We need a heating magnetic stirrer for teaching and quality-control labs: a round hot plate with a magnetic stirrer under it, heat and speed set separately. Students use it all day, often with wet gloves, and they spill water and ethanol on it. Plan on 10,000 a year. I want it built for about €95 in parts and labour.

It has to take anything from a 1 litre beaker (105 mm across) to a flask 131 mm across, and now and then a 10 litre vessel, so allow 200 N on the plate. It mustn't tip with that vessel on a 10° slope. The plate should reach at least 280 °C and bring a litre of water to the boil within half an hour. Stirring should go up to at least 1,500 rpm. The shelf gives us 175 mm width, 290 mm depth without the mains cord, and 100 mm height to the plate. Keep it under 2.5 kg, since people carry it about. The outside, apart from the plate and its edge, should stay below 60 °C in a 25 °C room.

It runs on 230 V from a standard cord with an IEC 60320 C13 end, in rooms from 5 to 40 °C, and needs IP21. It must meet IEC 61010, with a second over-temperature cut-out that works when the normal control has failed and whose limit nobody can change by accident. Customers already own support rods, 12 mm thick with an M10 x 1.5 end, and contact thermometers with the round five-pole DIN 12878 plug. Both must fit.

The designer's answer:

## What the brief asks in numbers

- **Heat.** A litre from 20 to 100 °C takes 4.19 × 80 = 335 kJ. In 30 minutes that is 186 W into the water. If only 40% of the heat gets there, the heater needs 465 W. I take 600 W: 88 Ω at 230 V, 2.6 A.
- **Load.** 200 N, possibly off centre.
- **Tipping.** Ten litres in a vessel 220 mm across stand 263 mm deep. On a plate 90 mm high the centre of mass is 222 mm up, and at 10° it moves 222 × tan 10° = 39 mm sideways.
- **Stirring.** A 2 W shaft at 2,000 rpm gives 2 / 209 = 9.6 mN m.

## Choices that fix the layout

| Question | Chosen | Alternative, and why it loses |
|---|---|---|
| Turning the field | Two SmCo magnets, 20 x 6, on a motor | Fixed coils: one such magnet equals about 1 T × 6 mm / µ0 = 4,800 ampere-turns. In 50 mm² of copper that is 96 A/mm² |
| Plate | 1 mm stainless skin on 3 mm aluminium | Solid 4 mm stainless: 450 g, and about a tenth of the sideways heat flow |
| Heater | Foil between mica, 1.05 mm thick | A 6.5 mm tubular element puts the magnets 5.5 mm deeper. A dipole's field falls with the cube of the distance from its middle: (20 / 25.5)³ = 0.48 |
| Case | Two aluminium die castings | Folded sheet needs the trough, seat, bosses and rod lug added and sealed one by one; at 10,000 a year the cost aim favours tools |
| Controls | Sloping panel ahead of the plate | Knobs under the plate's edge shorten the unit but sit in the drips and the heat |

## Seventeen millimetres between magnet and vessel

Everything between the magnets and the plate's face costs stirring torque. From the top: skin 1, spreader 3, heater 1.05, insulating pad 3, locking plate 2, gap 0.35, insulating disc 4, collar 0.6, running air 2. That makes 17 mm.

The sheets are austenitic stainless, so the field passes. The foil is FeCrAl, which is cheaper than nickel-chrome but magnetic. At 0.05 mm it can divert only a little of the field.

The track is 1.3 mm wide. With a resistivity near 1.4 µΩ m it needs 88 × 0.065 / 1.4 = about 4 m. At a pitch of 1.9 mm this spreads 600 W at about 8 W/cm². Foil at that loading burns out over an air gap, so five M4 studs, one in the middle and four at 52 mm radius, draw the locking plate up against the whole stack.

## Holding a 320 °C plate on a case people touch

Three steatite spacers, 14 mm long, carry the plate. Each passes about 2.5 × 22.6 mm² × 250 K / 14 mm = 1 W. With all 200 N on one spacer, the contact on the collar's 5 mm hole has 18.8 mm², so 11 MPa, against about 170 MPa yield for the warm collar and more for steatite in compression. The housing's ceiling then bends 13.5 mm in from the seat wall: 6 × 200 × 13.5 / (30 × 3²) = 60 MPa over a 30 mm width, against about 160 MPa yield.

The hot plate grows about 0.2 mm more than the housing at the stud radius. The three long studs run down through sleeves and are free over 36 mm. Taken as fixed at the plate and free to tilt at the nut, they see 1.5 × 193,000 × 4 × 0.2 / 36² = 180 MPa. Annealed 304 yields at about 125 MPa at 320 °C, so their hot root beside the weld would yield. Nuts directly under the 3 mm ceiling would leave 25 mm and double the stress.

## Where a spill goes

The plate's rim hangs 1.5 mm below the collar's top edge, with 0.7 mm between them. What creeps in runs to a gutter and leaves by a drain on the left, but for the last 0.7 mm below the drain's sill, which has to dry off. The collar's holes lie on a terrace 2.6 mm above the gutter. A silicone ring seals the collar to a seat raised 3.8 mm above the deck. A trough between deck and panel catches runs towards the knobs. The housing overhangs the base by 1.5 mm, except at the rod's lug. There are no vents, so the inside runs hot, and the motor and the power board's parts must be rated for 85 °C air.

## Feet and rod

Two pairs of feet, at y = -104 and y = 12, would put the rear edge 12 mm behind the plate's centre, and a 10 litre vessel alone would pass it at about 3°. A third pair at y = 59 moves the nearest edge to 57 mm. The rod screws into a lug on the base, 121 mm from the plate's centre: 110 for the vessel's radius, 6 for the rod's and 5 as clearance. Close behind the housing, at 89 mm, it would push a 220 mm vessel 34 mm to the left, which leaves 61 - 34 = 27 mm where tipping takes 39.

A steel rod 600 mm long weighs 5.3 N. At 10° its middle hangs 110 mm beyond the nearest edge, which makes 0.58 N m. Ten litres hold against it with 98 N × (57 - 39) mm = 1.8 N m. With no vessel, the stirrer's own 18 N, by estimate 60 mm inside that edge, give 1.1 N m, so only 0.5 N m is left for what is clamped to the rod. The thread is blind, so liquid cannot enter there.

## Two separate ways to cut the heat

On the power board, whose circuit this program leaves out, a relay in both poles and a triac are to lie in series with the heater. One Pt1000 sensor serves the control. A second feeds its own comparator, which drops the relay. Its limit is set with a screwdriver through a hole in the right flank, so nobody changes it by accident. The thermometer socket has a loop that also stops the heat; a bridging plug closes it when no thermometer is used.

## Pieces and how they are made

| Pieces | Material | Process and what it asks |
|---|---|---|
| Housing, base | Aluminium A380 | Die casting, tapping, powder coat: walls about 3 mm, draft, cored bosses, slides for side openings |
| Top plate, collar | Stainless 304 | Blanking and drawing: generous bends, collar holes pierced after drawing |
| Locking plate, motor bracket, terminals | Stainless 304 | Stamping: webs of 1.5 thicknesses |
| Heat spreader | Aluminium 1050-H14 | Stamping, then tapping for the sensors |
| Heater foil | Kanthal FeCrAl | Cut while bonded to its mica: even track, round turns |
| Mica discs | Mica sheet | Steel-rule die |
| Insulating pad, disc | Ceramic fibre board | Cut from board, holes first |
| Lead bush | Steatite | Dry-pressed and fired: straight along the pull |
| Seat ring; feet | Silicone; NBR | Compression moulding |
| Magnet carrier | Aluminium 6061-T6 | Turned, pockets milled: bore and rim in one chucking |
| Knobs; rod plug | PC-ABS; PP | Injection moulding: cored, drafted |
| Overlay | Polyester film | Engraved, then cut |
| Boards | FR4 | Etched, placed, soldered |

Motor, magnets, sensors, spacers, studs, potentiometers, switch, inlet, socket, lamps and screws are bought.

## Order of assembly

1. Bond the foil to its mica, weld on the terminals, add the second mica.
2. Weld the studs under the plate. Add spreader, sensors, heater, pad, bush and locking plate, and tighten the five clamp nuts. Add spacers, insulating disc and collar.
3. Set the seat ring and hot plate on the housing and tighten three nuts from below. Screw in the finished drive, then fit panel, inlet and earths.
4. Fit feet, switch and power board to the base.
5. Connect the harnesses, close the case with four screws from below, and add rod plug and bridging plug.

## Check against the brief

| Target | Verdict |
|---|---|
| 175 x 290 x 100 mm | Met: 158 x 275 x 90, rod lug and bridging plug included |
| Under 2.5 kg | Met: about 2.0 kg |
| Vessels of 105 to 131 mm | Met: plate 135 mm. Its flat is 127 mm, so the widest flask's heel stands over the rounded edge |
| 200 N | To be tested: spacers and case hold by the sums above, but the nuts' preload and the hot skin and spreader are not worked out, and must be before release |
| No tipping at 10° | Met: 39 mm of 57 mm, vessel centred, and the vessel outweighs a bare 600 mm rod. The load that may be clamped to the rod must be worked out and tested, above all with no vessel on the plate |
| 280 °C | Designed for 320 °C; to be tested |
| A litre boiling in 30 minutes | To be tested; needs about a third of the heat to reach the water |
| 1,500 rpm | Motor gives 2,000; grip on the bar in 10 litres to be tested |
| Outside below 60 °C | Missed at the top setting. Estimates: panel 52 to 54, flanks 62 to 66, deck by the plate 70 to 74 °C. The collar's exposed band under the plate's rim has no estimate yet and needs one. A third less heat must reach the case, for 25 + 49 × 2/3 = 58 °C: plate and magnets must rise into the 10 mm of height left, with insulation in the space gained. Whether that is enough must be worked out and measured; tipping then takes up to 41 mm |
| IP21, water and ethanol | To be tested. Ethanol vapour can ignite from about 363 °C and the foil runs at up to 500 °C, so the heater must be sealed from vapour or run cooler |
| 5 to 40 °C rooms | Missed by estimate, and to be tested: inside air is estimated at 76 °C in a 40 °C room, while a C14 inlet's pins may reach only 70 °C. The same third less heat would give 40 + 36 × 2/3 = 64 °C; the pins' own heating at 2.6 A comes on top and must be measured |
| IEC 61010, second cut-out | Not shown: the second sensor and its trimmer are drawn, but comparator and relay aren't in the model yet and must be designed; compliance to be tested |
| Cord, rod, thermometer | Met: C14 inlet, M10 x 1.5 with 12 mm of thread, DIN 12878 socket. The rod stands 121 mm from the plate's centre, so a 220 mm vessel can be centred with the rod in |
| 10,000 a year | Not shown: the processes suit it, but cycle times must be worked out, above all for cutting the foil |
| Heat and speed apart, wet gloves, all-day use | Two knobs set them apart. Grip on these smooth 27 mm knobs and the slim rocker is to be tested with wet gloves; the motor's life in the hot case must be worked out |
| €95 | Not costed, and parts and labour must be added up before release. Cast-in features, FeCrAl foil and bought standard parts serve it |

The weak spots are my trade-offs. The closed case keeps spills out but makes the deck hot. So the panel's overlay has a hot-surface mark, where even a 220 mm vessel doesn't hide it, and the stirrer must be carried cold, but neither replaces a cooler deck. The rod's lug sticks out behind the case, and its stiffness and its strength against knocks on the rod need testing. The long studs are too highly stressed for hot stainless: they need more than 36 × √(180 / 125) = 43 mm of free length, or a fixing that gives, and then heat cycling. The aluminium spreader brakes the turning magnets somewhat, and the magnetic foil takes a little of their field.

For the buyer: the model that follows doesn't have the cooler case, the relieved studs, the heater's protection from vapour or the cut-out's circuit yet, and production can't be released until they are in and proven.

design.py (build123d, millimetres) builds the pieces and their assembly, and ends with product, the parts list, where each made piece names the folder of its shop programs. Its other words: bodies: what moves as one, the first standing still; joins: how the copies of a body hold; joints: a tree, each at 0 in the pose drawn; holds_by: the pair that keeps a setting, or hand, or load; loose: taken away before the rest moves; stops: copies that meet at the end of a range; followers: pushed along until they touch; springs: their two ends; order: each copy with the way it comes from, and how far; show: about six seconds of the product at work; comes_out: pulls right out; pushed: stays until it is moved on; carries: the load of its use; yearly: how many are made in a year; spec: the ratings, loads, sizes and flows of such a product; harnesses: wires and cables with their ends, holds and runs, cut to length. Part 1 of 2:

FILE: design.py
"""Heating magnetic stirrer with a round plate: 230 V, 600 W, 100 to 2000 rpm."""
from functools import cache
from math import cos, radians, sin, sqrt, tan

from build123d import *


UP, DOWN = (Align.CENTER, Align.CENTER, Align.MIN), (Align.CENTER, Align.CENTER, Align.MAX)
CUT, FLIP = Mode.SUBTRACT, Rot(180, 0, 0)


def polar(r, angle):
    return r * cos(radians(angle)), r * sin(radians(angle))


def both(x, y):
    return [(x, y), (-x, y)]


# Top plate, collar and seat ring, centred on the z axis
PLATE_D, PLATE_Z, PLATE_T, RIM_H, RIM_R = 135, 90, 1, 9.5, 4
COLLAR_D, COLLAR_H, COLLAR_T, COLLAR_R = 131.6, 14, 0.6, 2.6
RING_D, RING_H, RING_GAP = 140, 4.8, 1.2
DOME_R, DOME_FOOT, DOME_H, TERRACE_R, TERRACE_FOOT, TERRACE_H = 28.5, 35, 7, 57, 60.5, 2.6  # the collar's floor
RING_WEB, RING_BEAD, DRAIN_W, DRAIN_H, DRAIN_SILL = 0.8, 1.5, 12, 3, 1.3

# Heater stack, from the plate downward
STACK_D, SPREADER_T, MICA_T, FOIL_T, PAD_T, LOCK_T, DISC_T = 120, 3, 0.5, 0.05, 3, 2, 4
NUT_H, THIN_NUT_H, WASHER_D, WASHER_T, WAVE_T = 3.2, 2.2, 9, 0.8, 0.5
STUD_R, STUD_L, CLAMP_L, STUD_HOLE, SPACER_D, SPACER_BORE, SPACER_H = 52, 45, 12, 5, 7, 4.5, 14
SPREADER_Z = PLATE_Z - PLATE_T - SPREADER_T
FOIL_Z = SPREADER_Z - MICA_T - FOIL_T
PAD_Z = FOIL_Z - MICA_T - PAD_T
LOCK_Z = PAD_Z - LOCK_T
SPACER_Z = SPREADER_Z - WASHER_T - SPACER_H
COLLAR_Z = SPACER_Z - COLLAR_T - TERRACE_H
STUDS = [polar(STUD_R, angle) for angle in (30, 150, 270)]  # these carry the plate
CLAMPS = [(0, 0)] + [polar(STUD_R, angle) for angle in range(45, 360, 90)]  # these press skin, spreader and heater together
FEED_R, FEED_PITCH, FEED_SLOT, BUSH_W, BUSH_L, SENSOR_THREAD, SENSOR_L = 44, 10, 9, 8, 22, 3, 25
LEADS, SENSORS = ([(x, side * FEED_PITCH / 2) for side in (1, -1)] for x in (-FEED_R, FEED_R))
BLADE_W, BLADE_T, BLADE_L, BLADE_FOOT, BLADE_TIP, BLADE_HOLE, DETENT = 4.8, 0.5, 34, 5, 0.8, 1.4, 3.2  # 4.8 x 0.5 push-on tab, DIN 46244
WELD_PAD, WELD_PADS = 11, [(-FEED_R, side * (FEED_PITCH + BLADE_FOOT) / 2) for side in (1, -1)]
# each disc: thickness, holes (diameter, places), slots (width, ends)
STACK_HOLES, SENSOR_SLOT = [(STUD_HOLE, CLAMPS), (WASHER_D + 1, STUDS)], (FEED_SLOT, SENSORS)
SPREADER = SPREADER_T, [(6, CLAMPS + STUDS)], []
UPPER_MICA = MICA_T, STACK_HOLES, [SENSOR_SLOT]
LOWER_MICA = MICA_T, [*STACK_HOLES, (WELD_PAD - 2, WELD_PADS)], [SENSOR_SLOT]
PAD = PAD_T, STACK_HOLES, [SENSOR_SLOT, (BUSH_W + 5, LEADS)]
LOCK = LOCK_T, STACK_HOLES, [SENSOR_SLOT, (FEED_SLOT, LEADS)]
DISC = DISC_T, [(WASHER_D + 1, CLAMPS), (SPACER_D + 1, STUDS)], [SENSOR_SLOT, (BUSH_W + 2, LEADS)]
TRACK, TRACK_GAP, TRACK_FROM, TRACK_RUNS, CREEPAGE = 1.3, 0.6, -48, 54, 3  # 88 ohms, 600 W at 230 V

# Housing
HALF, SEAM, DECK, WALL, DRAFT = 79, 26, 63, 3, 3
NOSE_Y, NOSE_Z, SLOPE, SLOPE_L, CHIN = -164, 36.5, 50, 51, 33
VALLEY_Y, VALLEY_R, CORNER_R, EDGE_R = -93, 25, 10, 3
GUTTER_W, GUTTER_L, GUTTER_Y, GUTTER_Z = 110, 16, -99, 59.5
SEAT_D, SEAT_Z = 137, COLLAR_Z - RING_GAP
CEILING = SEAT_Z - WALL
BACK_Y, BACK_W, SOCKET_Z, INLET_X, DIN_X = 82, 72, 44, -11, 16.5
INLET_W, INLET_H, INLET_L, TAB_L, DIN_D, DIN_L = 31.3, 27.3, 20, 7, 15, 12  # IEC 60320 C14 with fuse drawer, DIN 12878 socket
INLET_TABS = [(-9, 0), (0, 0), (9, -5), (9, 5)]  # live, neutral and twin earth
DIN_FLATS, SNAP_SINK = 13.8, 0.6  # snap-in units sit in a recess that leaves a wall of 2.4
ROTOR_HOLE, BOSS_Z, STUD_BOSS_Z, PILLAR_Z, PILLAR_T, TAP_DEPTH = 62, 54.5, 53, 50, 4, 7.5
CASE_SCREWS = both(66, -129) + both(44, 44)
BRACKET_R, BRACKET_TURN, BRACKET_W, BRACKET_T = 40, 60, 38, 1.5
BRACKET_SCREWS = [polar(BRACKET_R, BRACKET_TURN + angle) for angle in (0, 180)]
HOUSING_EARTH, BASE_EARTH, TIE_MOUNTS, TIE_T, TIE_REACH = (-40, -40), (-20, 30), both(63, -42), 2, 8.5

# Panel: x across, y up the slope, z out of it
KNOB_UP, SLOPE_Y, SLOPE_Z = 26, *polar(1, SLOPE)
PANEL = Plane((0, NOSE_Y + KNOB_UP * SLOPE_Y, NOSE_Z + KNOB_UP * SLOPE_Z), x_dir=(1, 0, 0), z_dir=(0, -SLOPE_Z, SLOPE_Y))
BACK = Plane((0, BACK_Y - (SOCKET_Z - SEAM) * tan(radians(DRAFT)), SOCKET_Z), x_dir=(1, 0, 0), z_dir=(0, *polar(1, DRAFT)))
OVERLAY_W, OVERLAY_H, OVERLAY_R, OVERLAY_T, OVERLAY_PLAY, ENGRAVE = 131, 43, 2.5, 0.5, 0.3, 0.3
KNOBS, LAMPS = both(-40.5, 0), [(-20, 9.5), (-10, 9.5)]
HOT_MARK, HOT_MARK_R, HOT_LINE = (0, -6), 11, 0.8
HOT_WAVE = [(0.5 * sin(radians(angle)), angle / 90 - 1.2) for angle in range(0, 361, 30)]
SURROUND_R, SURROUND_H, LAMP_D = 16.2, 2, 2.2
KNOB_D, KNOB_TOP_D, KNOB_Z, KNOB_H, KNOB_WALL, POINTER_D = 27, 24.5, 2.8, 9, 1.8, 1.2
SCALE_R, SCALE_ARC, SCALE_STEPS, SCALE_LINE, POT_TRAVEL = 17.2, 240, (16, 20), 0.4, 270
SHAFT_D, SHAFT_FLAT, SHAFT_L, POT_H, POT_BUSH = 6, 4.5, 12.5, 10, 7  # 6 mm D-shaft, M7 x 0.75 bush
HUB_WALL, CRUSH = 1.1, 0.15  # the knob's hub and ribs, and how far the ribs in its bore are crushed
PANEL_HOLES = [(POT_BUSH + 0.2, KNOBS), (3.3, LAMPS)]

# Base
LOW, SHOULDER, LIP, BASE_INSET, TAPER = 4, 25, 29, 1.5, 10
GATE_W, GATE_H = 58, 1  # land at the rear for the casting's gate
FLANK_X, FLANK_FRONT, FLANK_REAR, FLANK_TOP = 65, -88, 8, 17.5
GRIP_W, GRIP_Y, GRIP_TOP = 116, -116, 28.5
ROD, ROD_THREAD, LUG_X, LUG_FRONT, LUG_REAR, LUG_LOW = (65.5, 102), 10, 74, 36, 111, 7  # M10 x 1.5 for a support rod, clear of a 220 mm vessel
ROD_DEPTH, ROD_RUN_OUT = 12, 2.5  # blind, so that a plain rod stops after 8 turns
LUG_POCKET = [(66.5, 37), (71, 37), (71, 94.5), (57, 94.5), (45, 62.3), (58, 49.5)]
FEET = both(57, -104) + both(61, 12) + both(29, 59)  # the last pair keeps a full vessel or the rod from tipping it
FOOT_D, FOOT_H, FOOT_PROUD = 11.5, 4.5, 2
STEM_D, BARB_D = 5, 6.4
SWITCH_Y, SWITCH_Z, SWITCH_W, SWITCH_H, SWITCH_L, ROCK, TRIMMER_Y = -57.5, 11.7, 19, 7, 13, 20, -37
FLANK = Plane((FLANK_X + (SWITCH_Z - LOW) * tan(radians(DRAFT)), 0, SWITCH_Z), x_dir=(0, 1, 0), z_dir=(cos(radians(DRAFT)), 0, -sin(radians(DRAFT))))
PLUG_D, PLUG_H, PLUG_WASHER, PLUG_L, PLUG_RIBS = 13.5, 4, 0.8, 9, 24

# Inside the mains switch, z out of the wall
PIVOT_Z, KNIFE_Z, KNIFE_H, SWITCH_ROOM, WELL_W, TIP = -1, -10, 1.5, (15.6, 5.2), 8.6, 10  # the blade tips by TIP degrees each way
ROCKER_STEM_W, ROCKER_STEM_L, PLUNGER_D, PLUNGER_L, SPRING_SEAT = 4, 7, 2.5, 4.5, 1.6
SPRING_WIRE, SPRING_D, SPRING_FREE, SPRING_COILS, SPRING_RATE = 0.4, 2.4, 8, 9, 3.6
SEESAW_L, SEESAW_W, SEESAW_T, SEESAW_WAIST, CRADLE_W, CRADLE_H, CONTACT_X, CONTACT_R = 13, 4.8, 0.5, 3.4, 5.5, 3.4, 5, 0.8
WING_Z = CRADLE_H - SEESAW_T / 2
CONTACT_Z = KNIFE_Z + WING_Z * cos(radians(TIP)) - CONTACT_X * sin(radians(TIP)) - CONTACT_R
PLUNGER_REACH = ((PIVOT_Z - KNIFE_Z) * cos(radians(TIP)) - SEESAW_T - PLUNGER_D / 2) / cos(radians(ROCK / 2 + TIP)) + PLUNGER_D / 2
SPRING_L = SPRING_SEAT + PLUNGER_REACH - PLUNGER_L

# Drive and boards
MOTOR_D, MOTOR_H, MOTOR_SHAFT, MOTOR_SHAFT_L, MOTOR_FLAT, MOTOR_BOSS, MOTOR_Z = 42, 22, 4, 16, 1.5, 12, BOSS_Z - BRACKET_T
BRACKET_OUTLINE = [(side * x, side * y) for side in (1, -1) for x, y in ((BRACKET_R + 7, -7), (BRACKET_R + 7, 7), (20, BRACKET_W / 2), (-20, BRACKET_W / 2))]
MOTOR_SCREWS = [polar(14, angle) for angle in (60, 180, 300)]
BRACKET_CORNER, BRACKET_PILOT, BRACKET_HOLES = 3, MOTOR_BOSS + 0.2, [(4.5, both(BRACKET_R, 0)), (3.4, MOTOR_SCREWS)]
CARRIER_D, CARRIER_T, HUB_D, HUB_H, BORE_DEPTH, BORE_PILOT, REAM_SHORT = 52, 8, 14, 7, 11, MOTOR_SHAFT - 0.2, 0.5
CARRIER_Z = MOTOR_Z + MOTOR_SHAFT_L - BORE_DEPTH
MAGNET_D, MAGNET_T, MAGNETS, MAGNET_PLAY = 20, 6, both(14, 0), 0.2
BOARD_T, BOARD_Z, TRIMMER_X, PANEL_BOARD, PANEL_PLUG = 1.6, SWITCH_Z + 5.5, 56, (106, 28), (10, 8)
BOARD_OUTLINE = [(-58, -113), (24, -113), (24, -46), (60, -46), (60, -14), (-58, -14)]
BOARD_SCREWS, HEAT_SINK = [(-53, -92), (19, -103), (55, -19), (-53, -19)], (-41, -77.5)


# ---- Features that several pieces share

def rod(d, z0, z1, mode=Mode.ADD):
    """A cylinder on the current locations, from z0 to z1."""
    with Locations((0, 0, z0)):
        Cylinder(d / 2, z1 - z0, align=UP, mode=mode)


def post(d0, d1, z0, z1, mode=Mode.ADD):
    """The same with draft: d0 at z0, d1 at z1."""
    with Locations((0, 0, z0)):
        Cone(d0 / 2, d1 / 2, z1 - z0, align=UP, mode=mode)


def block(width, height, z0, z1, mode=Mode.ADD):
    with Locations((0, 0, z0)):
        Box(width, height, z1 - z0, align=UP, mode=mode)


def tapped_hole(d, core, depth=TAP_DEPTH, run_out=2):
    """The room of a blind tapped hole that runs along +z."""
    with BuildPart() as hole:
        rod(d, 0, depth)
        rod(core, 0, depth + run_out)
        post(core, 0, depth + run_out, depth + run_out + 0.3 * core)
    return hole.part


def boss(z0, z1):
    """A cast boss, cored from z0 for an M4 thread."""
    with BuildPart() as form:
        post(8, 8 + 0.06 * (z1 - z0), z0, z1)
        post(3.2, 2.5, z0, z0 + 8, CUT)
    return form.part


def across(*points):
    """A side profile (y, z), run right across the product."""
    with BuildPart() as prism:
        with BuildSketch(Plane.YZ):
            Polygon(*points, align=None)
        extrude(amount=150, both=True)
    return prism.part


def under(z, inset=0):
    """All that lies under the height z, or under the sloping underside of the nose."""
    def chin(height):
        return NOSE_Y + (NOSE_Z - height) / tan(radians(CHIN)) + inset / sin(radians(CHIN)), height
    return across(chin(80), (chin(80)[0], -60), (150, -60), (150, z), chin(z))


def plan(inset):
    """The outline from above: straight flanks, a round rear and a flat for the sockets."""
    with BuildSketch() as outline:
        Circle(HALF - inset)
        Rectangle(2 * (HALF - inset), 180, align=(Align.CENTER, Align.MAX))
        Rectangle(BACK_W - 2 * inset, BACK_Y - inset, align=(Align.CENTER, Align.MIN))
        fillet(outline.vertices().filter_by(lambda v: v.Y > 50), 5)
    return outline.sketch


# ---- Housing

@cache
def hull(inset):
    """The housing's solid form, set in from its outer face."""
    skirt = 4
    nose = PANEL.from_local_coords((0, -KNOB_UP - 20, -inset))
    crest = PANEL.from_local_coords((0, SLOPE_L - KNOB_UP - 0.7 * inset, -inset))
    with BuildPart() as form:
        with BuildSketch(Plane.XY.offset(SEAM - skirt)):
            add(plan(inset - skirt * tan(radians(DRAFT))))
        extrude(amount=60, taper=DRAFT)
        with BuildSketch(Plane.YZ) as side:
            Polygon((nose.Y, nose.Z), (90, nose.Z), (90, DECK - inset), (VALLEY_Y, DECK - inset), (crest.Y, crest.Z), align=None)
            fillet(side.vertices().sort_by_distance((VALLEY_Y, DECK))[0], VALLEY_R)
        extrude(amount=90, both=True, mode=Mode.INTERSECT)
        front = form.faces().filter_by(PANEL)[0].edges().sort_by(Axis.X)
        fillet([front[0], front[-1]], CORNER_R - inset)
        top = form.faces().filter_by(lambda f: f.normal_at().Z > 0.9)
        fillet([e for e in top.edges() if sum(e in f.edges() for f in top) == 1], EDGE_R - inset / 2)
    return form.part


def gutter(grow):
    """The spill trough behind the raised panel."""
    with BuildPart() as form:
        with BuildSketch(Plane.XY.offset(GUTTER_Z - grow)), Locations((0, GUTTER_Y)):
            RectangleRounded(GUTTER_W + 1.5 * grow, GUTTER_L + 1.5 * grow, 3 + grow)
        extrude(amount=14, taper=-20)
        fillet(form.faces().sort_by(Axis.Z)[0].edges(), 1.5 + grow / 2)
    return form.part


def overlay_recess():
    with BuildPart() as form:
        with BuildSketch(PANEL.offset(-OVERLAY_T)):
            RectangleRounded(OVERLAY_W + 2 * OVERLAY_PLAY, OVERLAY_H + 2 * OVERLAY_PLAY, OVERLAY_R + OVERLAY_PLAY)
        extrude(amount=OVERLAY_T, taper=-45)
    return form.part


def surround():
    """The bead round a knob."""
    r, rise = SURROUND_R, SURROUND_H + OVERLAY_T
    with BuildPart() as bead:
        with BuildSketch(Plane.XZ.shift_origin((0, 0, -OVERLAY_T))) as section:
            Polygon((r - 2 * rise - 1.4, 0), (r, 0), (r - rise, rise), (r - rise - 1.4, rise), align=None)  # flanks at 45 degrees
            fillet(section.vertices().group_by(Axis.Y)[-1], 1.5)
        revolve(axis=Axis.Z)
    return bead.part


def din_section(play=0):
    """Two flats keep the thermometer socket from turning."""
    with BuildSketch() as section:
        Circle((DIN_D + play) / 2)
        Rectangle(DIN_FLATS + play, 2 * DIN_D, mode=Mode.INTERSECT)
    return section.sketch


def back_openings():
    """Windows for the mains inlet and the thermometer socket."""
    with BuildPart() as form:
        with BuildSketch(BACK.offset(-WALL)):
            with Locations((INLET_X, 0)):
                RectangleRounded(INLET_W + 0.3, INLET_H + 0.3, 1)
            with Locations((DIN_X, 0)):
                add(din_section(0.3))
        extrude(amount=25, taper=-DRAFT - 2)
        with BuildSketch(BACK.offset(-SNAP_SINK)), Locations((INLET_X, 0)):
            RectangleRounded(INLET_W + 3.3, INLET_H + 3.3, 0.6)
        extrude(amount=22, taper=-DRAFT - 2)
    return form.part


@cache
def housing_room():
    """The hollow inside, round its screw bosses."""
    with BuildPart() as room:
        add(hull(WALL))
        post(SEAT_D - 2 * WALL + 1, SEAT_D - 2 * WALL, DECK - WALL - 1, CEILING)
        fillet(room.edges(Select.LAST).filter_by(GeomType.CIRCLE).group_by(Axis.Z)[-1], 1.5)
        add(gutter(WALL), mode=CUT)
        fillet(room.edges(Select.NEW), 1)
        with Locations(*CASE_SCREWS, *TIE_MOUNTS):
            add(boss(PILLAR_Z, 75), mode=CUT)
        with Locations(*BRACKET_SCREWS, HOUSING_EARTH):
            add(boss(BOSS_Z, SEAT_Z), mode=CUT)
        # long sleeves leave the plate's studs free to lean as it grows
        with Locations(*STUDS):
            post(10.5, 11.3, STUD_BOSS_Z, SEAT_Z, CUT)
            post(STUD_HOLE + 1, STUD_HOLE - 0.3, STUD_BOSS_Z, COLLAR_Z + TERRACE_H)
    return room.part


@cache
def housing_casting():
    with BuildPart() as housing:
        add(hull(0))
        post(SEAT_D + 1, SEAT_D, DECK - 1, SEAT_Z)
        fillet(housing.edges(Select.NEW).filter_by(GeomType.CIRCLE), 2)
        with Locations(*STUDS):
            post(9, 8.4, SEAT_Z, COLLAR_Z + TERRACE_H)  # pads for the collar
        add([gutter(0), housing_room(), under(SEAM)], mode=CUT)
        add([overlay_recess(), back_openings()], mode=CUT)
        with Locations(PANEL), Locations(*KNOBS):
            add(surround())
        # ways for rotor and leads
        post(ROTOR_HOLE, ROTOR_HOLE + 0.5, CEILING, SEAT_Z, CUT)
        with BuildSketch(Plane.XY.offset(CEILING)), Locations(*both(FEED_R, 0)):
            SlotCenterToCenter(FEED_PITCH, FEED_SLOT + 2, rotation=90)
        extrude(amount=WALL, taper=-5, mode=CUT)
    return housing.part


def make_housing():
    with BuildPart() as housing:
        add(housing_casting())
        with Locations(*[(*p, PILLAR_Z) for p in CASE_SCREWS + TIE_MOUNTS], *[(*p, BOSS_Z) for p in (*BRACKET_SCREWS, HOUSING_EARTH)]):
            add(tapped_hole(4, 3.3), mode=CUT)
        for d, places in PANEL_HOLES:
            with Locations(PANEL), Locations(*places):
                rod(d, -WALL, 0, CUT)
    return housing.part


# ---- Base

def grip(grow):
    """The finger hollow under the nose."""
    with BuildPart() as form:
        with BuildSketch(Plane.XY.offset(LOW)), Locations((0, GRIP_Y - 40)):
            RectangleRounded(GRIP_W + 2 * grow, 80 + 2 * grow, 20 + grow)
        extrude(amount=GRIP_TOP - LOW + grow, taper=15)
        fillet(form.faces().sort_by(Axis.Z)[-1].edges(), 8 + grow)
    return form.part


def flanks(grow):
    """The recesses between the legs."""
    x, front, rear = FLANK_X - grow, FLANK_FRONT - grow, FLANK_REAR + 0.4 * grow
    with BuildPart() as form:
        with BuildSketch(Plane.XY.offset(LOW)):
            Polygon((x, front), (x + 25, front), (x + 25, rear + 25), (x, rear), align=None)
        extrude(amount=FLANK_TOP - LOW + grow, taper=DRAFT)
        fillet(form.faces().sort_by(Axis.Z)[-1].edges(), 0.6 + grow / 2)
        mirror(about=Plane.YZ)
    return form.part


def lug():
    """The block at the rear right that takes the support rod."""
    with BuildPart() as form:
        with BuildSketch(Plane.XY.offset(SHOULDER)):
            Polygon((LUG_X - 12, LUG_FRONT - 12), (LUG_X, LUG_FRONT), (LUG_X, LUG_REAR - 4), (LUG_X - 4, LUG_REAR), (60, LUG_REAR), (38, 53), align=None)
        extrude(amount=LOW - SHOULDER, taper=2)
        add(across((LUG_FRONT - 14, LUG_LOW - 2), (LUG_FRONT - 14, 0), (LUG_REAR + 1, 0), (LUG_REAR + 1, LUG_LOW + 4.5)), mode=CUT)
        with Locations(ROD):
            post(7.5, 14.5, LUG_LOW - 1, LUG_LOW + 4.5)  # the floor of the rod's hole
    return form.part


def base_hollows():
    """All that is cored from below: the grip, the screw wells, and pockets for the feet and in the lug."""
    with BuildPart() as form:
        with BuildSketch(Plane.XY.offset(LOW)) as pocket:
            Polygon(*LUG_POCKET, align=None)
            fillet(pocket.vertices(), 1.5)
        extrude(amount=SHOULDER - WALL - LOW, taper=2)
        add(grip(0))
        with Locations(*CASE_SCREWS):
            post(10.4, 9, LOW, PILLAR_Z - PILLAR_T)
        with Locations(*FEET):
            post(FOOT_D + 0.6, FOOT_D + 0.4, FOOT_PROUD, FOOT_H)
            post(STEM_D + 0.2, STEM_D, FOOT_H, LOW + WALL)
    return form.part


def flank_openings():
    """The mains switch's window, and the screwdriver hole of the safety limit with its ticks."""
    with BuildPart() as form:
        with BuildSketch(Plane.XY.offset(-WALL)), Locations((SWITCH_Y, 0)):
            RectangleRounded(SWITCH_W + 0.3, SWITCH_H + 0.3, 0.4)
        extrude(amount=WALL, taper=-DRAFT - 2)
        with BuildSketch(Plane.XY.offset(-SNAP_SINK)), Locations((SWITCH_Y, 0)):
            RectangleRounded(SWITCH_W + 2.6, SWITCH_H + 2.8, 0.6)
        extrude(amount=SNAP_SINK, taper=-DRAFT - 2)
        with Locations((TRIMMER_Y, 0)):
            post(4.6, 5.2, -WALL, 0)
            with PolarLocations(4.2, 7, 90 - POT_TRAVEL / 2, POT_TRAVEL, endpoint=True):
                post(0.7, 1, -ENGRAVE, 0)
    return FLANK * form.part


@cache
def base_room():
    """The hollow inside, round its pillars and bosses."""
    with BuildPart() as room:
        with BuildSketch(Plane.XY.offset(LIP)):
            add(plan(WALL + 1.9))
        extrude(amount=LOW + WALL - LIP, taper=TAPER - 2)
        add([under(0, WALL), flanks(WALL), grip(WALL)], mode=CUT)
        fillet(room.faces().sort_by(Axis.Z)[0].edges(), 1)
        with Locations(*FEET):
            post(BARB_D + 1.6, BARB_D + 2.4, LOW + WALL, LIP)
        with BuildSketch(Plane.XY.offset(LOW)), Locations(*CASE_SCREWS[:2]):
            Rectangle(26, 9)
        extrude(amount=LIP - LOW, taper=2, mode=CUT)
        with Locations(ROD):
            post(6.8, 8.2, SHOULDER - ROD_DEPTH, SHOULDER)
    return room.part


@cache
def base_casting():
    with BuildPart() as base:
        add(hull(WALL + 0.4))
        add(under(LIP, WALL), mode=Mode.INTERSECT)
        add(under(SHOULDER), mode=CUT)
        with BuildSketch(Plane.XY.offset(SHOULDER)):
            add(plan(BASE_INSET))
        extrude(amount=LOW - SHOULDER, taper=TAPER)
        with Locations((0, BACK_Y - BASE_INSET - 1)):
            block(GATE_W, 2, SHOULDER - GATE_H, SHOULDER)
        add([lug(), grip(WALL) & hull(WALL + 0.4)])
        add(flanks(0), mode=CUT)
        with Locations(*FEET):
            post(FOOT_D + 3, FOOT_D + 4, FOOT_PROUD, FLANK_TOP + 1)
        add(base_room(), mode=CUT)
        # pillars and bosses
        with Locations(*CASE_SCREWS):
            post(14.6, 13, LOW + 1, PILLAR_Z)
            post(4.8, 5.2, PILLAR_Z - PILLAR_T, PILLAR_Z, CUT)
        with Locations(*BOARD_SCREWS):
            post(6.8, 6, LOW + WALL, BOARD_Z)
        with Locations(Pos(*BASE_EARTH, BOARD_Z) * FLIP):
            add(boss(0, BOARD_Z - LOW - WALL))
        add(under(0), mode=CUT)
        add([base_hollows(), flank_openings()], mode=CUT)
    return base.part


def make_base():
    with BuildPart() as base:
        add(base_casting())
        with Locations(*[Pos(*p, BOARD_Z) * FLIP for p in BOARD_SCREWS]):
            add(tapped_hole(3, 2.5), mode=CUT)
        with Locations(Pos(*BASE_EARTH, BOARD_Z) * FLIP):
            add(tapped_hole(4, 3.3), mode=CUT)
        with Locations(Pos(*ROD, SHOULDER) * FLIP):
            add(tapped_hole(ROD_THREAD, 8.5, ROD_DEPTH, ROD_RUN_OUT), mode=CUT)
    return base.part


def make_foot():
    with BuildPart() as foot:
        rod(FOOT_D, 0, FOOT_H)
        fillet(foot.edges().sort_by(Axis.Z)[0], 1.5)
        # its barbed stem snaps through the floor
        rod(STEM_D, FOOT_H, LOW + WALL)
        post(BARB_D, STEM_D - 1.5, LOW + WALL, LOW + WALL + 2.5)
    return foot.part


def make_rod_plug():
    """Origin under the head; M10 x 1.5 shank."""
    with BuildPart() as plug:
        with BuildSketch(Plane.XY.offset(PLUG_WASHER)):
            Circle(PLUG_D / 2)
            with PolarLocations(PLUG_D / 2 + 0.25, PLUG_RIBS):
                Circle(0.6, mode=CUT)
        extrude(amount=PLUG_H - PLUG_WASHER, taper=1)
        post(PLUG_D - 1.2, PLUG_D - 1, 0, PLUG_WASHER)
        rod(ROD_THREAD, -PLUG_L, 0)
        post(6.4, 6, -PLUG_L, PLUG_H - 2, CUT)
        fillet(plug.edges(Select.LAST).sort_by(Axis.Z)[-1], 1)
    return plug.part


# ---- Hot plate

def make_top_plate():
    """Origin on the working face."""
    with BuildPart() as plate:
        rod(PLATE_D, -RIM_H, 0)
        fillet(plate.edges().sort_by(Axis.Z)[-1], RIM_R)
        offset(amount=-PLATE_T, openings=plate.faces().sort_by(Axis.Z)[0])
    return plate.part


def layer(thickness, holes, slots):
    """A disc of the heater stack."""
    with BuildPart() as disc:
        with BuildSketch():
            Circle(STACK_D / 2)
            for d, places in holes:
                with Locations(*places):
                    Circle(d / 2, mode=CUT)
            for width, ends in slots:
                SlotArc(Edge.make_line(*ends), width, mode=CUT)
        extrude(amount=thickness)
    return disc.part


def make_heat_spreader():
    """Laid into the skin with boron nitride paste; the sensors are screwed into it."""
    with BuildPart() as spreader:
        add(layer(*SPREADER))
        with Locations(*SENSORS):
            rod(SENSOR_THREAD, 0, SPREADER_T, CUT)
    return spreader.part


def make_upper_mica():
    return layer(*UPPER_MICA)


def make_lower_mica():
    return layer(*LOWER_MICA)


def make_insulating_pad():
    return layer(*PAD)


def make_locking_plate():
    return layer(*LOCK)


def make_insulating_disc():
    """Keeps the locking plate's heat from the case. It lies on the collar's dome, above the gutter, and the spacers centre it."""
    return layer(*DISC)


def meander(side):
    """The middle line of one half of the track. Each turn keeps clear of the rim, the holes, the weld pad and the other half."""
    pitch, half = TRACK + TRACK_GAP, TRACK + TRACK_GAP / 2
    rounds = [(x, side * y, d / 2 + CREEPAGE + half) for d, places in (*STACK_HOLES, SENSOR_SLOT) for x, y in places]
    rounds += [(x, side * y, WELD_PAD / 2 + TRACK_GAP + half) for x, y in WELD_PADS]
    with BuildLine() as line:
        start = TRACK_FROM, side * WELD_PADS[0][1]
        for k in range(TRACK_RUNS - 1):
            x = TRACK_FROM + (k + 0.5) * pitch
            chords = [(y, sqrt(r * r - (x - at_x) ** 2)) for at_x, y, r in rounds if abs(x - at_x) < r and y >= 0]
            inner = max([CREEPAGE / 2 + half] + [y + reach for y, reach in chords if y < FEED_PITCH])
            outer = min([sqrt((STACK_D / 2 - CREEPAGE - half) ** 2 - x * x)] + [y - reach for y, reach in chords if y > FEED_PITCH])
            y, way = (side * inner, -side) if k % 2 else (side * outer, side)
            Line(start, (x - pitch / 2, y))
            ThreePointArc((x - pitch / 2, y), (x, y + way * pitch / 2), start := (x + pitch / 2, y))
        Line(start, (start[0], 0))
    return line.line


def make_heater_foil():
    """Two meanders in series between the weld pads, cut after the foil is bonded to the upper mica."""
    with BuildPart() as foil:
        with BuildSketch():
            with BuildLine():
                add([meander(1), meander(-1)])
                offset(amount=TRACK / 2)
            make_face()
            with Locations(*WELD_PADS):
                Circle(WELD_PAD / 2)
        extrude(amount=FOIL_T)
    return foil.part


def make_heater_terminal():
    """Its foot is welded to the foil, at z = 0; the blade reaches into the cool case as a push-on tab."""
    face = BLADE_T / 2
    with BuildPart() as terminal:
        with BuildSketch(Plane.YZ) as section:
            Polygon((-face, -BLADE_L), (face, -BLADE_L), (face, -BLADE_T), (BLADE_FOOT, -BLADE_T), (BLADE_FOOT, 0), (-face, 0), align=None)
            fillet(section.vertices().sort_by_distance((face, -BLADE_T))[0], BLADE_T)
            fillet(section.vertices().sort_by_distance((-face, 0))[0], 2 * BLADE_T)
        extrude(amount=BLADE_W / 2, both=True)
        fillet(terminal.edges().filter_by(Axis.Y).group_by(Axis.Z)[0] + terminal.edges().filter_by(Axis.Z).group_by(Axis.Y)[-1], BLADE_TIP)
        with Locations(Plane.XZ * Pos(0, DETENT - BLADE_L)):
            rod(BLADE_HOLE, -1, 1, CUT)
    return terminal.part


def make_lead_bush():
    """Guides the terminals through the metal; the locking plate presses its head onto their feet."""
    with BuildPart() as bush:
        with BuildSketch():
            SlotCenterToCenter(FEED_PITCH, BUSH_W + 4, rotation=90)
        extrude(amount=PAD_T)
        with BuildSketch():
            SlotCenterToCenter(FEED_PITCH, BUSH_W, rotation=90)
        extrude(amount=-BUSH_L)
        with BuildSketch(Plane.XY.offset(PAD_T)), GridLocations(0, FEED_PITCH, 1, 2):
            SlotOverall(BLADE_W + 0.6, 1.6)
        extrude(amount=-PAD_T - BUSH_L, mode=CUT)
    return bush.part


def collar_form(grow, height=COLLAR_H):
    """The solid inside the collar (grow 0), or inside its outer face (grow COLLAR_T)."""
    r, floor, shift = COLLAR_D / 2 - COLLAR_T + grow, COLLAR_T - grow, grow / 3
    bends = [(DOME_R, DOME_H, 4 - grow), (DOME_FOOT, TERRACE_H, 3 + grow), (TERRACE_R, TERRACE_H, 2.4 - grow), (TERRACE_FOOT, 0, 1.8 + grow)]
    with BuildPart() as form:
        with BuildSketch(Plane.XZ) as section:
            Polygon((0, floor + DOME_H), *[(x - shift, floor + z) for x, z, _ in bends], (r, floor), (r, height), (0, height), align=None)
            for x, z, radius in (*bends, (r, 0, COLLAR_R - COLLAR_T + grow)):
                fillet(section.vertices().sort_by_distance((x, floor + z))[0], radius)
        revolve(axis=Axis.Z)
    return form.part


def make_collar():
    """A cup, bright inside, whose dome shields the drive. Its holes lie on a terrace, and the gutter round that drains outward."""
    with BuildPart() as collar:
        add(collar_form(COLLAR_T))
        add(collar_form(0), mode=CUT)
        with BuildSketch(Plane.XY.offset(TERRACE_H)):
            with Locations(*STUDS):
                Circle(STUD_HOLE / 2)
            with Locations(*both(FEED_R, 0)):
                SlotCenterToCenter(FEED_PITCH, FEED_SLOT + 1, rotation=90)
        extrude(amount=COLLAR_T, mode=CUT)
        with BuildSketch(Plane.YZ.offset(-TERRACE_FOOT - 1)), Locations((0, DRAIN_SILL + DRAIN_H / 2)):
            RectangleRounded(DRAIN_W, DRAIN_H, 1)
        extrude(amount=-10, mode=CUT)
    return collar.part


def make_seat_ring():
    """Its bead is squeezed by a fifth under the collar's gutter; a notch outside the bead lets the drain run out."""
    bore, r = COLLAR_D / 2, RING_D / 2
    with BuildPart() as ring:
        with BuildSketch(Plane.XZ) as section:
            Polygon((bore - 4.6, 0), (r, 0), (r, RING_H - 2.2), (r - 1, RING_H - 2), (r - 1.2, RING_H - 0.8), (bore, RING_H),
                    (bore, RING_WEB), (bore - 2.8, RING_WEB), (bore - 3.2, RING_BEAD), (bore - 4.2, RING_BEAD), align=None)
            fillet(section.vertices().sort_by_distance((bore, RING_WEB))[0], 2)
            fillet(section.vertices().group_by(Axis.X)[-1], 0.6)
        revolve(axis=Axis.Z)
        with Locations((-r, 0)):
            block(2 * (r - bore + 1.5), DRAIN_W + 2, RING_WEB + 0.2, RING_H, CUT)
    return ring.part


# ---- Drive

def make_motor_bracket():
    """Non-magnetic, so that the magnets above it don't cog."""
    with BuildPart() as bracket:
        with BuildSketch() as outline:
            Polygon(*BRACKET_OUTLINE, align=None)
            fillet(outline.vertices(), BRACKET_CORNER)
            Circle(BRACKET_PILOT / 2, mode=CUT)
            for d, places in BRACKET_HOLES:
                with Locations(*places):
                    Circle(d / 2, mode=CUT)
        extrude(amount=BRACKET_T)
    return bracket.part


def make_magnet_carrier():
    """The floor of its bore sits on the shaft's end, which sets the magnets' height."""
    top = HUB_H + CARRIER_T
    with BuildPart() as carrier:
        rod(HUB_D, 0, HUB_H)
        rod(CARRIER_D, HUB_H, top)
        rod(BORE_PILOT, 0, BORE_DEPTH, CUT)
        rod(MOTOR_SHAFT, 0, BORE_DEPTH - REAM_SHORT, CUT)
        with Locations(*MAGNETS):
            rod(MAGNET_D + MAGNET_PLAY, top - MAGNET_T, top, CUT)
        with Locations(Plane.XZ * Pos(0, HUB_H / 2)):
            rod(3, 0, HUB_D, CUT)
    return carrier.part


# ---- Panel and boards

def d_shaft(d):
    """The flat lies away from the pointer, which points along +y."""
    with BuildSketch() as section:
        Circle(d / 2)
        with Locations((0, d / 2 - SHAFT_FLAT * d / SHAFT_D)):
            Rectangle(d, d, align=(Align.CENTER, Align.MAX), mode=CUT)
    return section.sketch


def make_knob():
    inside, rim = KNOB_H - KNOB_WALL, Vector(0, KNOB_TOP_D / 2, KNOB_H)
    with BuildPart() as knob:
        post(KNOB_D, KNOB_TOP_D, 0, KNOB_H)
        fillet(knob.edges().sort_by(Axis.Z)[-1], 0.6)
        # hollow, ribbed hub, and a bore whose crush ribs press the shaft onto the flat
        post(KNOB_D - 2 * KNOB_WALL, KNOB_TOP_D - 2 * KNOB_WALL + 0.5, 0, inside, CUT)
        with BuildSketch(Plane.XY.offset(inside)):
            offset(d_shaft(SHAFT_D), HUB_WALL)
            with PolarLocations(0, 3, 30, 180):
                Rectangle(KNOB_TOP_D, HUB_WALL)
        extrude(amount=-inside, taper=0.5)
        fillet(knob.edges().filter_by_position(Axis.Z, inside - 0.1, inside + 0.1), 0.4)
        with BuildSketch():
            add(d_shaft(SHAFT_D + 0.1))
            with PolarLocations(SHAFT_D / 2 - CRUSH + 0.4, 3, 10, 160, endpoint=True):
                Circle(0.4, mode=CUT)
        extrude(amount=SHAFT_L - WALL - KNOB_Z, taper=0.5, mode=CUT)
        # the pointer groove runs from the middle over the rim and down the skirt
        with Locations(Plane(rim + (0, 0, 0.2), z_dir=(0, -1, 0))):
            rod(POINTER_D, -1, KNOB_TOP_D / 2, CUT)
        with Locations(Plane(rim + (0, 0.2, 0), z_dir=(0, KNOB_D - KNOB_TOP_D, -2 * KNOB_H))):
            rod(POINTER_D, -1, KNOB_H + 1, CUT)
    return knob.part


def ticks(steps):
    """Each tick of a scale: its angle from +x, its width and its length."""
    return [(90 + SCALE_ARC * (0.5 - k / steps), *((SCALE_LINE, 1) if k % 5 else (2 * SCALE_LINE, 1.8))) for k in range(steps + 1)]


def make_overlay():
    with BuildPart() as overlay:
        with BuildSketch():
            RectangleRounded(OVERLAY_W, OVERLAY_H, OVERLAY_R)
            with Locations(*KNOBS):
                Circle(SURROUND_R + OVERLAY_PLAY, mode=CUT)
            with Locations(*LAMPS):
                Circle(LAMP_D / 2, mode=CUT)  # each is shut by a lens
        extrude(amount=OVERLAY_T)
        with BuildSketch(Plane.XY.offset(OVERLAY_T)):
            for centre, steps in zip(KNOBS, SCALE_STEPS):
                SlotArc(Edge.make_circle(SCALE_R, Plane((*centre, 0)), 90 - SCALE_ARC / 2, 90 + SCALE_ARC / 2), SCALE_LINE)
                for angle, width, length in ticks(steps):
                    with Locations(Pos(*centre) * Rot(Z=angle) * Pos(SCALE_R, 0)):
                        Rectangle(length, width, align=(Align.MIN, Align.CENTER))
            # the hot-surface mark: three waves over a line, in a triangle
            with Locations(HOT_MARK):
                for r, mode in ((HOT_MARK_R, Mode.ADD), (HOT_MARK_R - 2 * HOT_LINE, CUT)):
                    Polygon(*[polar(r, angle) for angle in (90, 210, 330)], align=None, mode=mode)
                with Locations((0, -2.8)):
                    Rectangle(9, HOT_LINE)
                with Locations((-2.9, 0), (-0.4, 0), (2.1, 0)):
                    Polygon(*[(x + HOT_LINE, y) for x, y in HOT_WAVE], *HOT_WAVE[::-1], align=None)
        extrude(amount=-ENGRAVE, mode=CUT)
    return overlay.part


def make_panel_board():
    with BuildPart() as board:
        with BuildSketch():
            Rectangle(*PANEL_BOARD)
            with Locations(*KNOBS), Locations(*both(4.8, 0)):  # the potentiometers' lugs
                Circle(0.9, mode=CUT)
        extrude(amount=BOARD_T)
    return board.part


def make_power_board():
    with BuildPart() as board:
        with BuildSketch():
            Polygon(*BOARD_OUTLINE, align=None)
            with Locations(*BOARD_SCREWS):
                Circle(1.6, mode=CUT)
        extrude(amount=BOARD_T)
    return board.part



def make_screw(d, length):
    """ISO 7045 pan head."""
    head, height = {3: (5.6, 2.4), 4: (8, 3.1)}[d]
    with BuildPart() as screw:
        rod(head, 0, height)
        fillet(screw.edges().sort_by(Axis.Z)[-1], height / 2)
        rod(d, -length, 0)
        with PolarLocations(0, 2, angular_range=180):
            block(d, d / 5, height / 2, height, CUT)
    return screw.part


def make_nut(d, flats, height):
    with BuildPart() as nut:
        with BuildSketch():
            RegularPolygon(flats / 2, 6, major_radius=False)
            Circle(d / 2, mode=CUT)
        extrude(amount=height)
    return nut.part


def make_washer(d, thickness, bore=4.3):
    with BuildPart() as washer:
        rod(d, 0, thickness)  # teeth and waves as pressed flat
        rod(bore, 0, thickness, CUT)
    return washer.part


def make_pin(*steps):
    """A plain round part, from its steps (d, z0, z1): stud, magnet, lamp, lens, set screw."""
    with BuildPart() as pin:
        for step in steps:
            rod(*step)
    return pin.part


def make_sensor():
    """Origin on its shoulder; the element lies in the threaded tip."""
    with BuildPart() as sensor:
        with BuildSketch():
            RegularPolygon(5.5 / 2, 6, major_radius=False)
        extrude(amount=-3)
        rod(SENSOR_THREAD, -SENSOR_L, SPREADER_T - 0.5)
    return sensor.part


def make_motor():
    with BuildPart() as motor:
        rod(MOTOR_D, -MOTOR_H, 0)
        rod(MOTOR_BOSS, 0, BRACKET_T)
        rod(MOTOR_SHAFT + 0.05, 2 - MOTOR_H, BRACKET_T, CUT)
        with Locations(*MOTOR_SCREWS):
            rod(3, -6, 0, CUT)
    return motor.part


def make_motor_shaft():
    with BuildPart() as shaft:
        rod(MOTOR_SHAFT - 0.02, 2 - MOTOR_H, MOTOR_SHAFT_L)
        chamfer(shaft.edges().sort_by(Axis.Z)[-1], 0.6)
        with Locations((0, -MOTOR_FLAT - 1)):
            block(MOTOR_SHAFT, 2, 4, MOTOR_SHAFT_L, CUT)
    return shaft.part


def make_potentiometer():
    """Origin on its mounting face."""
    with BuildPart() as body:
        block(9.5, 11, -POT_H, 0)
        rod(POT_BUSH, 0, 5)
        rod(5.05, -5, 5, CUT)
    return body.part


def make_pot_shaft():
    with BuildPart() as shaft:
        rod(5, -5, 5.2)
        with BuildSketch(Plane.XY.offset(5.2)):
            add(d_shaft(SHAFT_D))
        extrude(amount=SHAFT_L - 5.2)
    return shaft.part


def make_trimmer():
    """Stands on its edge at y = 5.5."""
    with BuildPart() as body:
        with Locations((0, 0.75)):
            block(9.5, 9.5, -2.4, 2.4)
        rod(4.05, -1, 2.4, CUT)
    return body.part


def make_trimmer_spindle():
    with BuildPart() as spindle:
        rod(4, -1, 5.5)
        block(0.8, 4, 4.3, 5.5, CUT)
    return spindle.part


def catches(body, width):
    """The stepped catches of a snap-in unit, for walls of 2 to 3 behind its flange."""
    for wall, reach in ((2.25, 0.1), (2.6, 0.55), (3, 0.9)):
        block(body + 2 * reach, width, -5, -wall)


def make_switch():
    """A slim snap-in rocker switch with two 4.8 tabs; origin on the wall."""
    with BuildPart() as body:
        block(SWITCH_W + 2, SWITCH_H + 2.2, 0, 1)
        block(SWITCH_W, SWITCH_H, -SWITCH_L, 0)
        catches(SWITCH_W, 3)
        # one tab ends in the fixed contact on the ledge at -x, the other in the knife edge, whose horns locate the blade
        block(*SWITCH_ROOM, CONTACT_Z, 1, CUT)
        block(WELL_W, SWITCH_ROOM[1], KNIFE_Z - KNIFE_H, CONTACT_Z, CUT)
        with BuildSketch(Plane.XZ):
            Polygon((-0.6, KNIFE_Z - KNIFE_H), (0.6, KNIFE_Z - KNIFE_H), (0, KNIFE_Z), align=None)
        extrude(amount=SWITCH_ROOM[1] / 2, both=True)
        with GridLocations(0, SEESAW_WAIST + 1.2, 1, 2):
            block(0.8, 1, KNIFE_Z - KNIFE_H, KNIFE_Z + 1)
        with Locations(Plane.XZ * Pos(0, PIVOT_Z)):
            rod(2.1, -3.2, 3.2, CUT)
        with Locations(*both(4, 0)):
            block(4.8, 0.8, -SWITCH_L - TAB_L, -SWITCH_L)
    return body.part


def make_rocker():
    """Origin on its pivot."""
    with BuildPart() as rocker:
        with BuildSketch(Plane.XZ):
            Polygon((-7, -2), (7, -2), (7, 3.6), (0, 2.6), (-7, 3.6), align=None)
        extrude(amount=2.4, both=True)
        with Locations(Plane.XZ):
            rod(2, -3.1, 3.1)
        # the stem guides the plunger and seats its spring
        block(ROCKER_STEM_W, ROCKER_STEM_W, -ROCKER_STEM_L, 0)
        rod(PLUNGER_D + 0.1, -ROCKER_STEM_L, SPRING_SEAT, CUT)
    return rocker.part


def make_switch_plunger():
    """Origin under the spring; its round nose slides across the contact blade."""
    with BuildPart() as plunger:
        rod(PLUNGER_D, PLUNGER_D / 2 - PLUNGER_L, 0)
        with Locations((0, 0, PLUNGER_D / 2 - PLUNGER_L)):
            Sphere(PLUNGER_D / 2)
    return plunger.part


def make_contact_blade():
    """A seesaw, origin on the knife edge. The rocker's stem stands in its cradle, and breaks a contact that has stuck."""
    with BuildPart() as blade:
        block(CRADLE_W + 2 * SEESAW_T, SEESAW_W, 0, CRADLE_H)
        block(SEESAW_L, SEESAW_W, CRADLE_H - SEESAW_T, CRADLE_H)
        block(CRADLE_W, SEESAW_W, SEESAW_T, CRADLE_H, CUT)
        with GridLocations(0, SEESAW_WAIST + 1, 1, 2):
            block(1.1, 1, 0, SEESAW_T, CUT)
        with Locations((0, 0, WING_Z)), Locations(*both(CONTACT_X, 0)):
            Sphere(CONTACT_R)
    return blade.part


def make_inlet():
    """IEC 60320 C14 on its side, beside its fuse drawer; origin on the wall."""
    with BuildPart() as inlet:
        block(INLET_W + 2.7, INLET_H + 2.7, 0, 3)
        with BuildSketch():
            RectangleRounded(INLET_W, INLET_H, 1)
        extrude(amount=-INLET_L)
        catches(INLET_W, 8)
        with Locations((-5, 0)):
            block(16.5, 24.5, -14, 3, CUT)
        with Locations((10, 0)):
            block(8, 24, 3, 3.6)
        for x, y, tip in ((-3, 7, -2), (-3, -7, -2), (-7, 0, 1)):
            with Locations((x, y)):
                block(4, 2, -14, tip)
        with Locations(*INLET_TABS):
            block(0.8, 4.8, -INLET_L - TAB_L, -INLET_L)
    return inlet.part


def make_din_socket():
    with BuildPart() as socket:
        rod(DIN_D + 4, 0, 2)
        extrude(din_section(), -DIN_L)
        rod(12.1, -7, 2, CUT)
    return socket.part


def make_heat_sink():
    """Straddles the triac, on the same copper."""
    with BuildPart() as sink:
        block(12.7, 26.2, 9.6, 10.2)
        block(12.7, 15, 0, 9.6)
        block(12.7, 12.6, 0, 5.2, CUT)
        block(12.7, 13.8, 5.8, 10.2, CUT)
    return sink.part


def make_tie_mount():
    """Origin on its screw; the saddle stands beside it."""
    with BuildPart() as mount:
        with Locations((0, TIE_REACH / 2)):
            block(9, TIE_REACH + 9, 0, TIE_T)
        rod(4.3, 0, TIE_T, CUT)
        with Locations((0, TIE_REACH)):
            block(7, 7, TIE_T, TIE_T + 2.5)
            block(7, 3.2, TIE_T, TIE_T + 1.4, CUT)
    return mount.part

# ---- Places

POINTER = Rot(Z=-SCALE_ARC / 2)
POTS = [PANEL * Pos(*p, -WALL) for p in KNOBS]
DRIVE, ROTOR = Pos(Z=MOTOR_Z) * Rot(Z=BRACKET_TURN), Pos(Z=CARRIER_Z) * Rot(Z=BRACKET_TURN)
SWITCH, INLET, DIN = FLANK * Pos(SWITCH_Y, 0, -SNAP_SINK), BACK * Pos(INLET_X, 0, -SNAP_SINK), BACK * Pos(DIN_X, 0)
ROCKER, SEESAW = SWITCH * Pos(Z=PIVOT_Z) * Rot(Y=ROCK / 2), SWITCH * Pos(Z=KNIFE_Z) * Rot(Y=-TIP)
PLUNGER = ROCKER * Pos(Z=SPRING_SEAT - SPRING_L)
TRIMMER = Plane((TRIMMER_X, TRIMMER_Y, SWITCH_Z), x_dir=(0, 1, 0), z_dir=(1, 0, 0)).location
# on each earth point a ring lug lies between washer and head; no room is drawn for it
EARTHS = [Pos(*HOUSING_EARTH, BOSS_Z) * FLIP, Pos(*BASE_EARTH, BOARD_Z), Pos(*STUDS[2], STUD_BOSS_Z - WAVE_T - NUT_H) * FLIP]
TIES = [Pos(*p, PILLAR_Z) * FLIP for p in TIE_MOUNTS]

if __name__ == "__main__":
    foot, knob, pot, pot_shaft = make_foot(), make_knob(), make_potentiometer(), make_pot_shaft()
    nut, thin_nut, pot_nut = make_nut(4, 7, NUT_H), make_nut(4, 7, THIN_NUT_H), make_nut(POT_BUSH, 10, 2)
    washer, wave_washer, toothed_washer = make_washer(WASHER_D, WASHER_T), make_washer(WASHER_D, WAVE_T), make_washer(8, WASHER_T)
    case_screw, short_screw, board_screw, motor_screw = make_screw(4, 10), make_screw(4, 8), make_screw(3, 8), make_screw(3, 6)
    stud, clamp_stud = (make_pin((5.5, -0.8, 0), (4, -length, 0)) for length in (STUD_L, CLAMP_L))
    sensor, terminal, spacer = make_sensor(), make_heater_terminal(), make_washer(SPACER_D, SPACER_H, SPACER_BORE)
    magnet, lamp = make_pin((MAGNET_D, 0, MAGNET_T)), make_pin((4.5, -WALL - POT_H, -7.5), (3, -7.5, -2.3))
    lens = make_pin((3.2, -2, -OVERLAY_T), (LAMP_D - 0.1, -OVERLAY_T, 0))
    assembly = Compound(children=[
        Pos() * make_base(),  # Base-1
        Pos() * make_housing(),  # Housing-1
        *[Pos(*p) * foot for p in FEET],  # Foot
        *[Pos(*p, PILLAR_Z - PILLAR_T) * FLIP * case_screw for p in CASE_SCREWS],  # Case screw
        Pos(*ROD, SHOULDER) * make_rod_plug(),  # Rod plug-1
        Pos(Z=PLATE_Z) * make_top_plate(),  # Top plate-1
        *[Pos(*p, PLATE_Z - PLATE_T) * stud for p in STUDS],  # Weld stud
        *[Pos(*p, PLATE_Z - PLATE_T) * clamp_stud for p in CLAMPS],  # Clamp stud
        Pos(Z=SPREADER_Z) * make_heat_spreader(),  # Heat spreader-1
        *[Pos(*p, SPREADER_Z) * sensor for p in SENSORS],  # Temperature sensor
        Pos(Z=FOIL_Z + FOIL_T) * make_upper_mica(),  # Upper mica-1
        Pos(Z=FOIL_Z) * make_heater_foil(),  # Heater foil-1
        *[Pos(*p, FOIL_Z) * Rot(Z=turn) * terminal for p, turn in zip(LEADS, (0, 180))],  # Heater terminal
        Pos(Z=FOIL_Z - MICA_T) * make_lower_mica(),  # Lower mica-1
        Pos(Z=PAD_Z) * make_insulating_pad(),  # Insulating pad-1
        Pos(-FEED_R, 0, PAD_Z) * make_lead_bush(),  # Lead bush-1
        Pos(Z=LOCK_Z) * make_locking_plate(),  # Locking plate-1
        *[Pos(*p, z - WAVE_T) * wave_washer for z, places in ((LOCK_Z, CLAMPS), (STUD_BOSS_Z, STUDS)) for p in places],  # Wave washer
        *[Pos(*p, LOCK_Z - WAVE_T) * FLIP * thin_nut for p in CLAMPS],  # Clamp nut
        *[Pos(*p, STUD_BOSS_Z - WAVE_T) * FLIP * nut for p in STUDS],  # Nut
        EARTHS[2] * Pos(Z=WASHER_T) * nut,  # Nut-4
        *[Pos(*p, SPREADER_Z - WASHER_T) * washer for p in STUDS],  # Washer
        *[Pos(*p, SPACER_Z) * spacer for p in STUDS],  # Spacer
        Pos(Z=COLLAR_Z + COLLAR_T + DOME_H) * make_insulating_disc(),  # Insulating disc-1
        Pos(Z=COLLAR_Z) * make_collar(),  # Collar-1
        Pos(Z=SEAT_Z) * make_seat_ring(),  # Seat ring-1
        *[place * toothed_washer for place in EARTHS],  # Toothed washer
        *[place * Pos(Z=WASHER_T) * make_screw(4, 6) for place in EARTHS[:2]],  # Earth screw
        *[place * make_tie_mount() for place in TIES],  # Tie mount
        *[place * Pos(Z=TIE_T) * short_screw for place in TIES],  # Tie screw
        DRIVE * make_motor(),  # Motor-1
        DRIVE * make_motor_shaft(),  # Motor shaft-1
        DRIVE * make_motor_bracket(),  # Motor bracket-1
        *[DRIVE * Pos(*p, BRACKET_T) * motor_screw for p in MOTOR_SCREWS],  # Motor screw
        *[Pos(*p, MOTOR_Z) * FLIP * short_screw for p in BRACKET_SCREWS],  # Bracket screw
        ROTOR * make_magnet_carrier(),  # Magnet carrier-1
        *[ROTOR * Pos(*p, HUB_H + CARRIER_T - MAGNET_T) * magnet for p in MAGNETS],  # Drive magnet
        ROTOR * Pos(0, -MOTOR_FLAT - 5, HUB_H / 2) * Rot(X=90) * make_pin((3, -5, 0)),  # Set screw-1
        PANEL * Pos(Z=-OVERLAY_T) * make_overlay(),  # Overlay-1
        PANEL * Pos(Z=-WALL - POT_H - BOARD_T) * make_panel_board(),  # Panel board-1
        *[place * pot for place in POTS],  # Potentiometer
        *[place * POINTER * pot_shaft for place in POTS],  # Potentiometer shaft
        *[PANEL * Pos(*p, -OVERLAY_T) * pot_nut for p in KNOBS],  # Panel nut
        *[PANEL * Pos(*p, KNOB_Z) * POINTER * knob for p in KNOBS],  # Knob
        *[PANEL * Pos(*p) * lamp for p in LAMPS],  # Lamp
        *[PANEL * Pos(*p) * lens for p in LAMPS],  # Lens
        Pos(Z=BOARD_Z) * make_power_board(),  # Power board-1
        *[Pos(*p, BOARD_Z + BOARD_T) * board_screw for p in BOARD_SCREWS],  # Board screw
        Pos(*HEAT_SINK, BOARD_Z + BOARD_T) * make_heat_sink(),  # Heat sink-1
        TRIMMER * make_trimmer(),  # Safety trimmer-1
        TRIMMER * make_trimmer_spindle(),  # Trimmer spindle-1
        SWITCH * make_switch(),  # Mains switch-1
        ROCKER * make_rocker(),  # Rocker-1
        PLUNGER * make_switch_plunger(),  # Switch plunger-1
        PLUNGER * make_washer(SPRING_D, SPRING_L, SPRING_D - 2 * SPRING_WIRE),  # Switch spring-1
        SEESAW * make_contact_blade(),  # Contact blade-1
        INLET * make_inlet(),  # Mains inlet-1
        DIN * make_din_socket(),  # Thermometer socket-1
        DIN * Pos(Z=-WALL - 2.5) * Rot(Z=30) * make_nut(DIN_D, 18, 2.5),  # Socket nut-1
        DIN * make_pin((12, -6.5, 2), (14, 2, 16)),  # Bridging plug-1
    ])


def made(folder, material, finish):
    return {"folder": folder, "material": material, "finish": finish}


def bought(name, finish, **more):
    return {"bought": name, "finish": finish, **more}


def thread(male, d, pitch, start, end):
    return {"male": male, "d": d, "pitch": pitch, "from": list(start), "to": list(end)}


def copies(name, *numbers):
    return [f"{name}-{n}" for n in numbers]


def put(names, way, travel):
    return {"put": [names] if isinstance(names, str) else names, "from": list(way), "travel": travel}


def at(place, x=0, y=0, z=0):
    return list((place * Pos(x, y, z)).position)
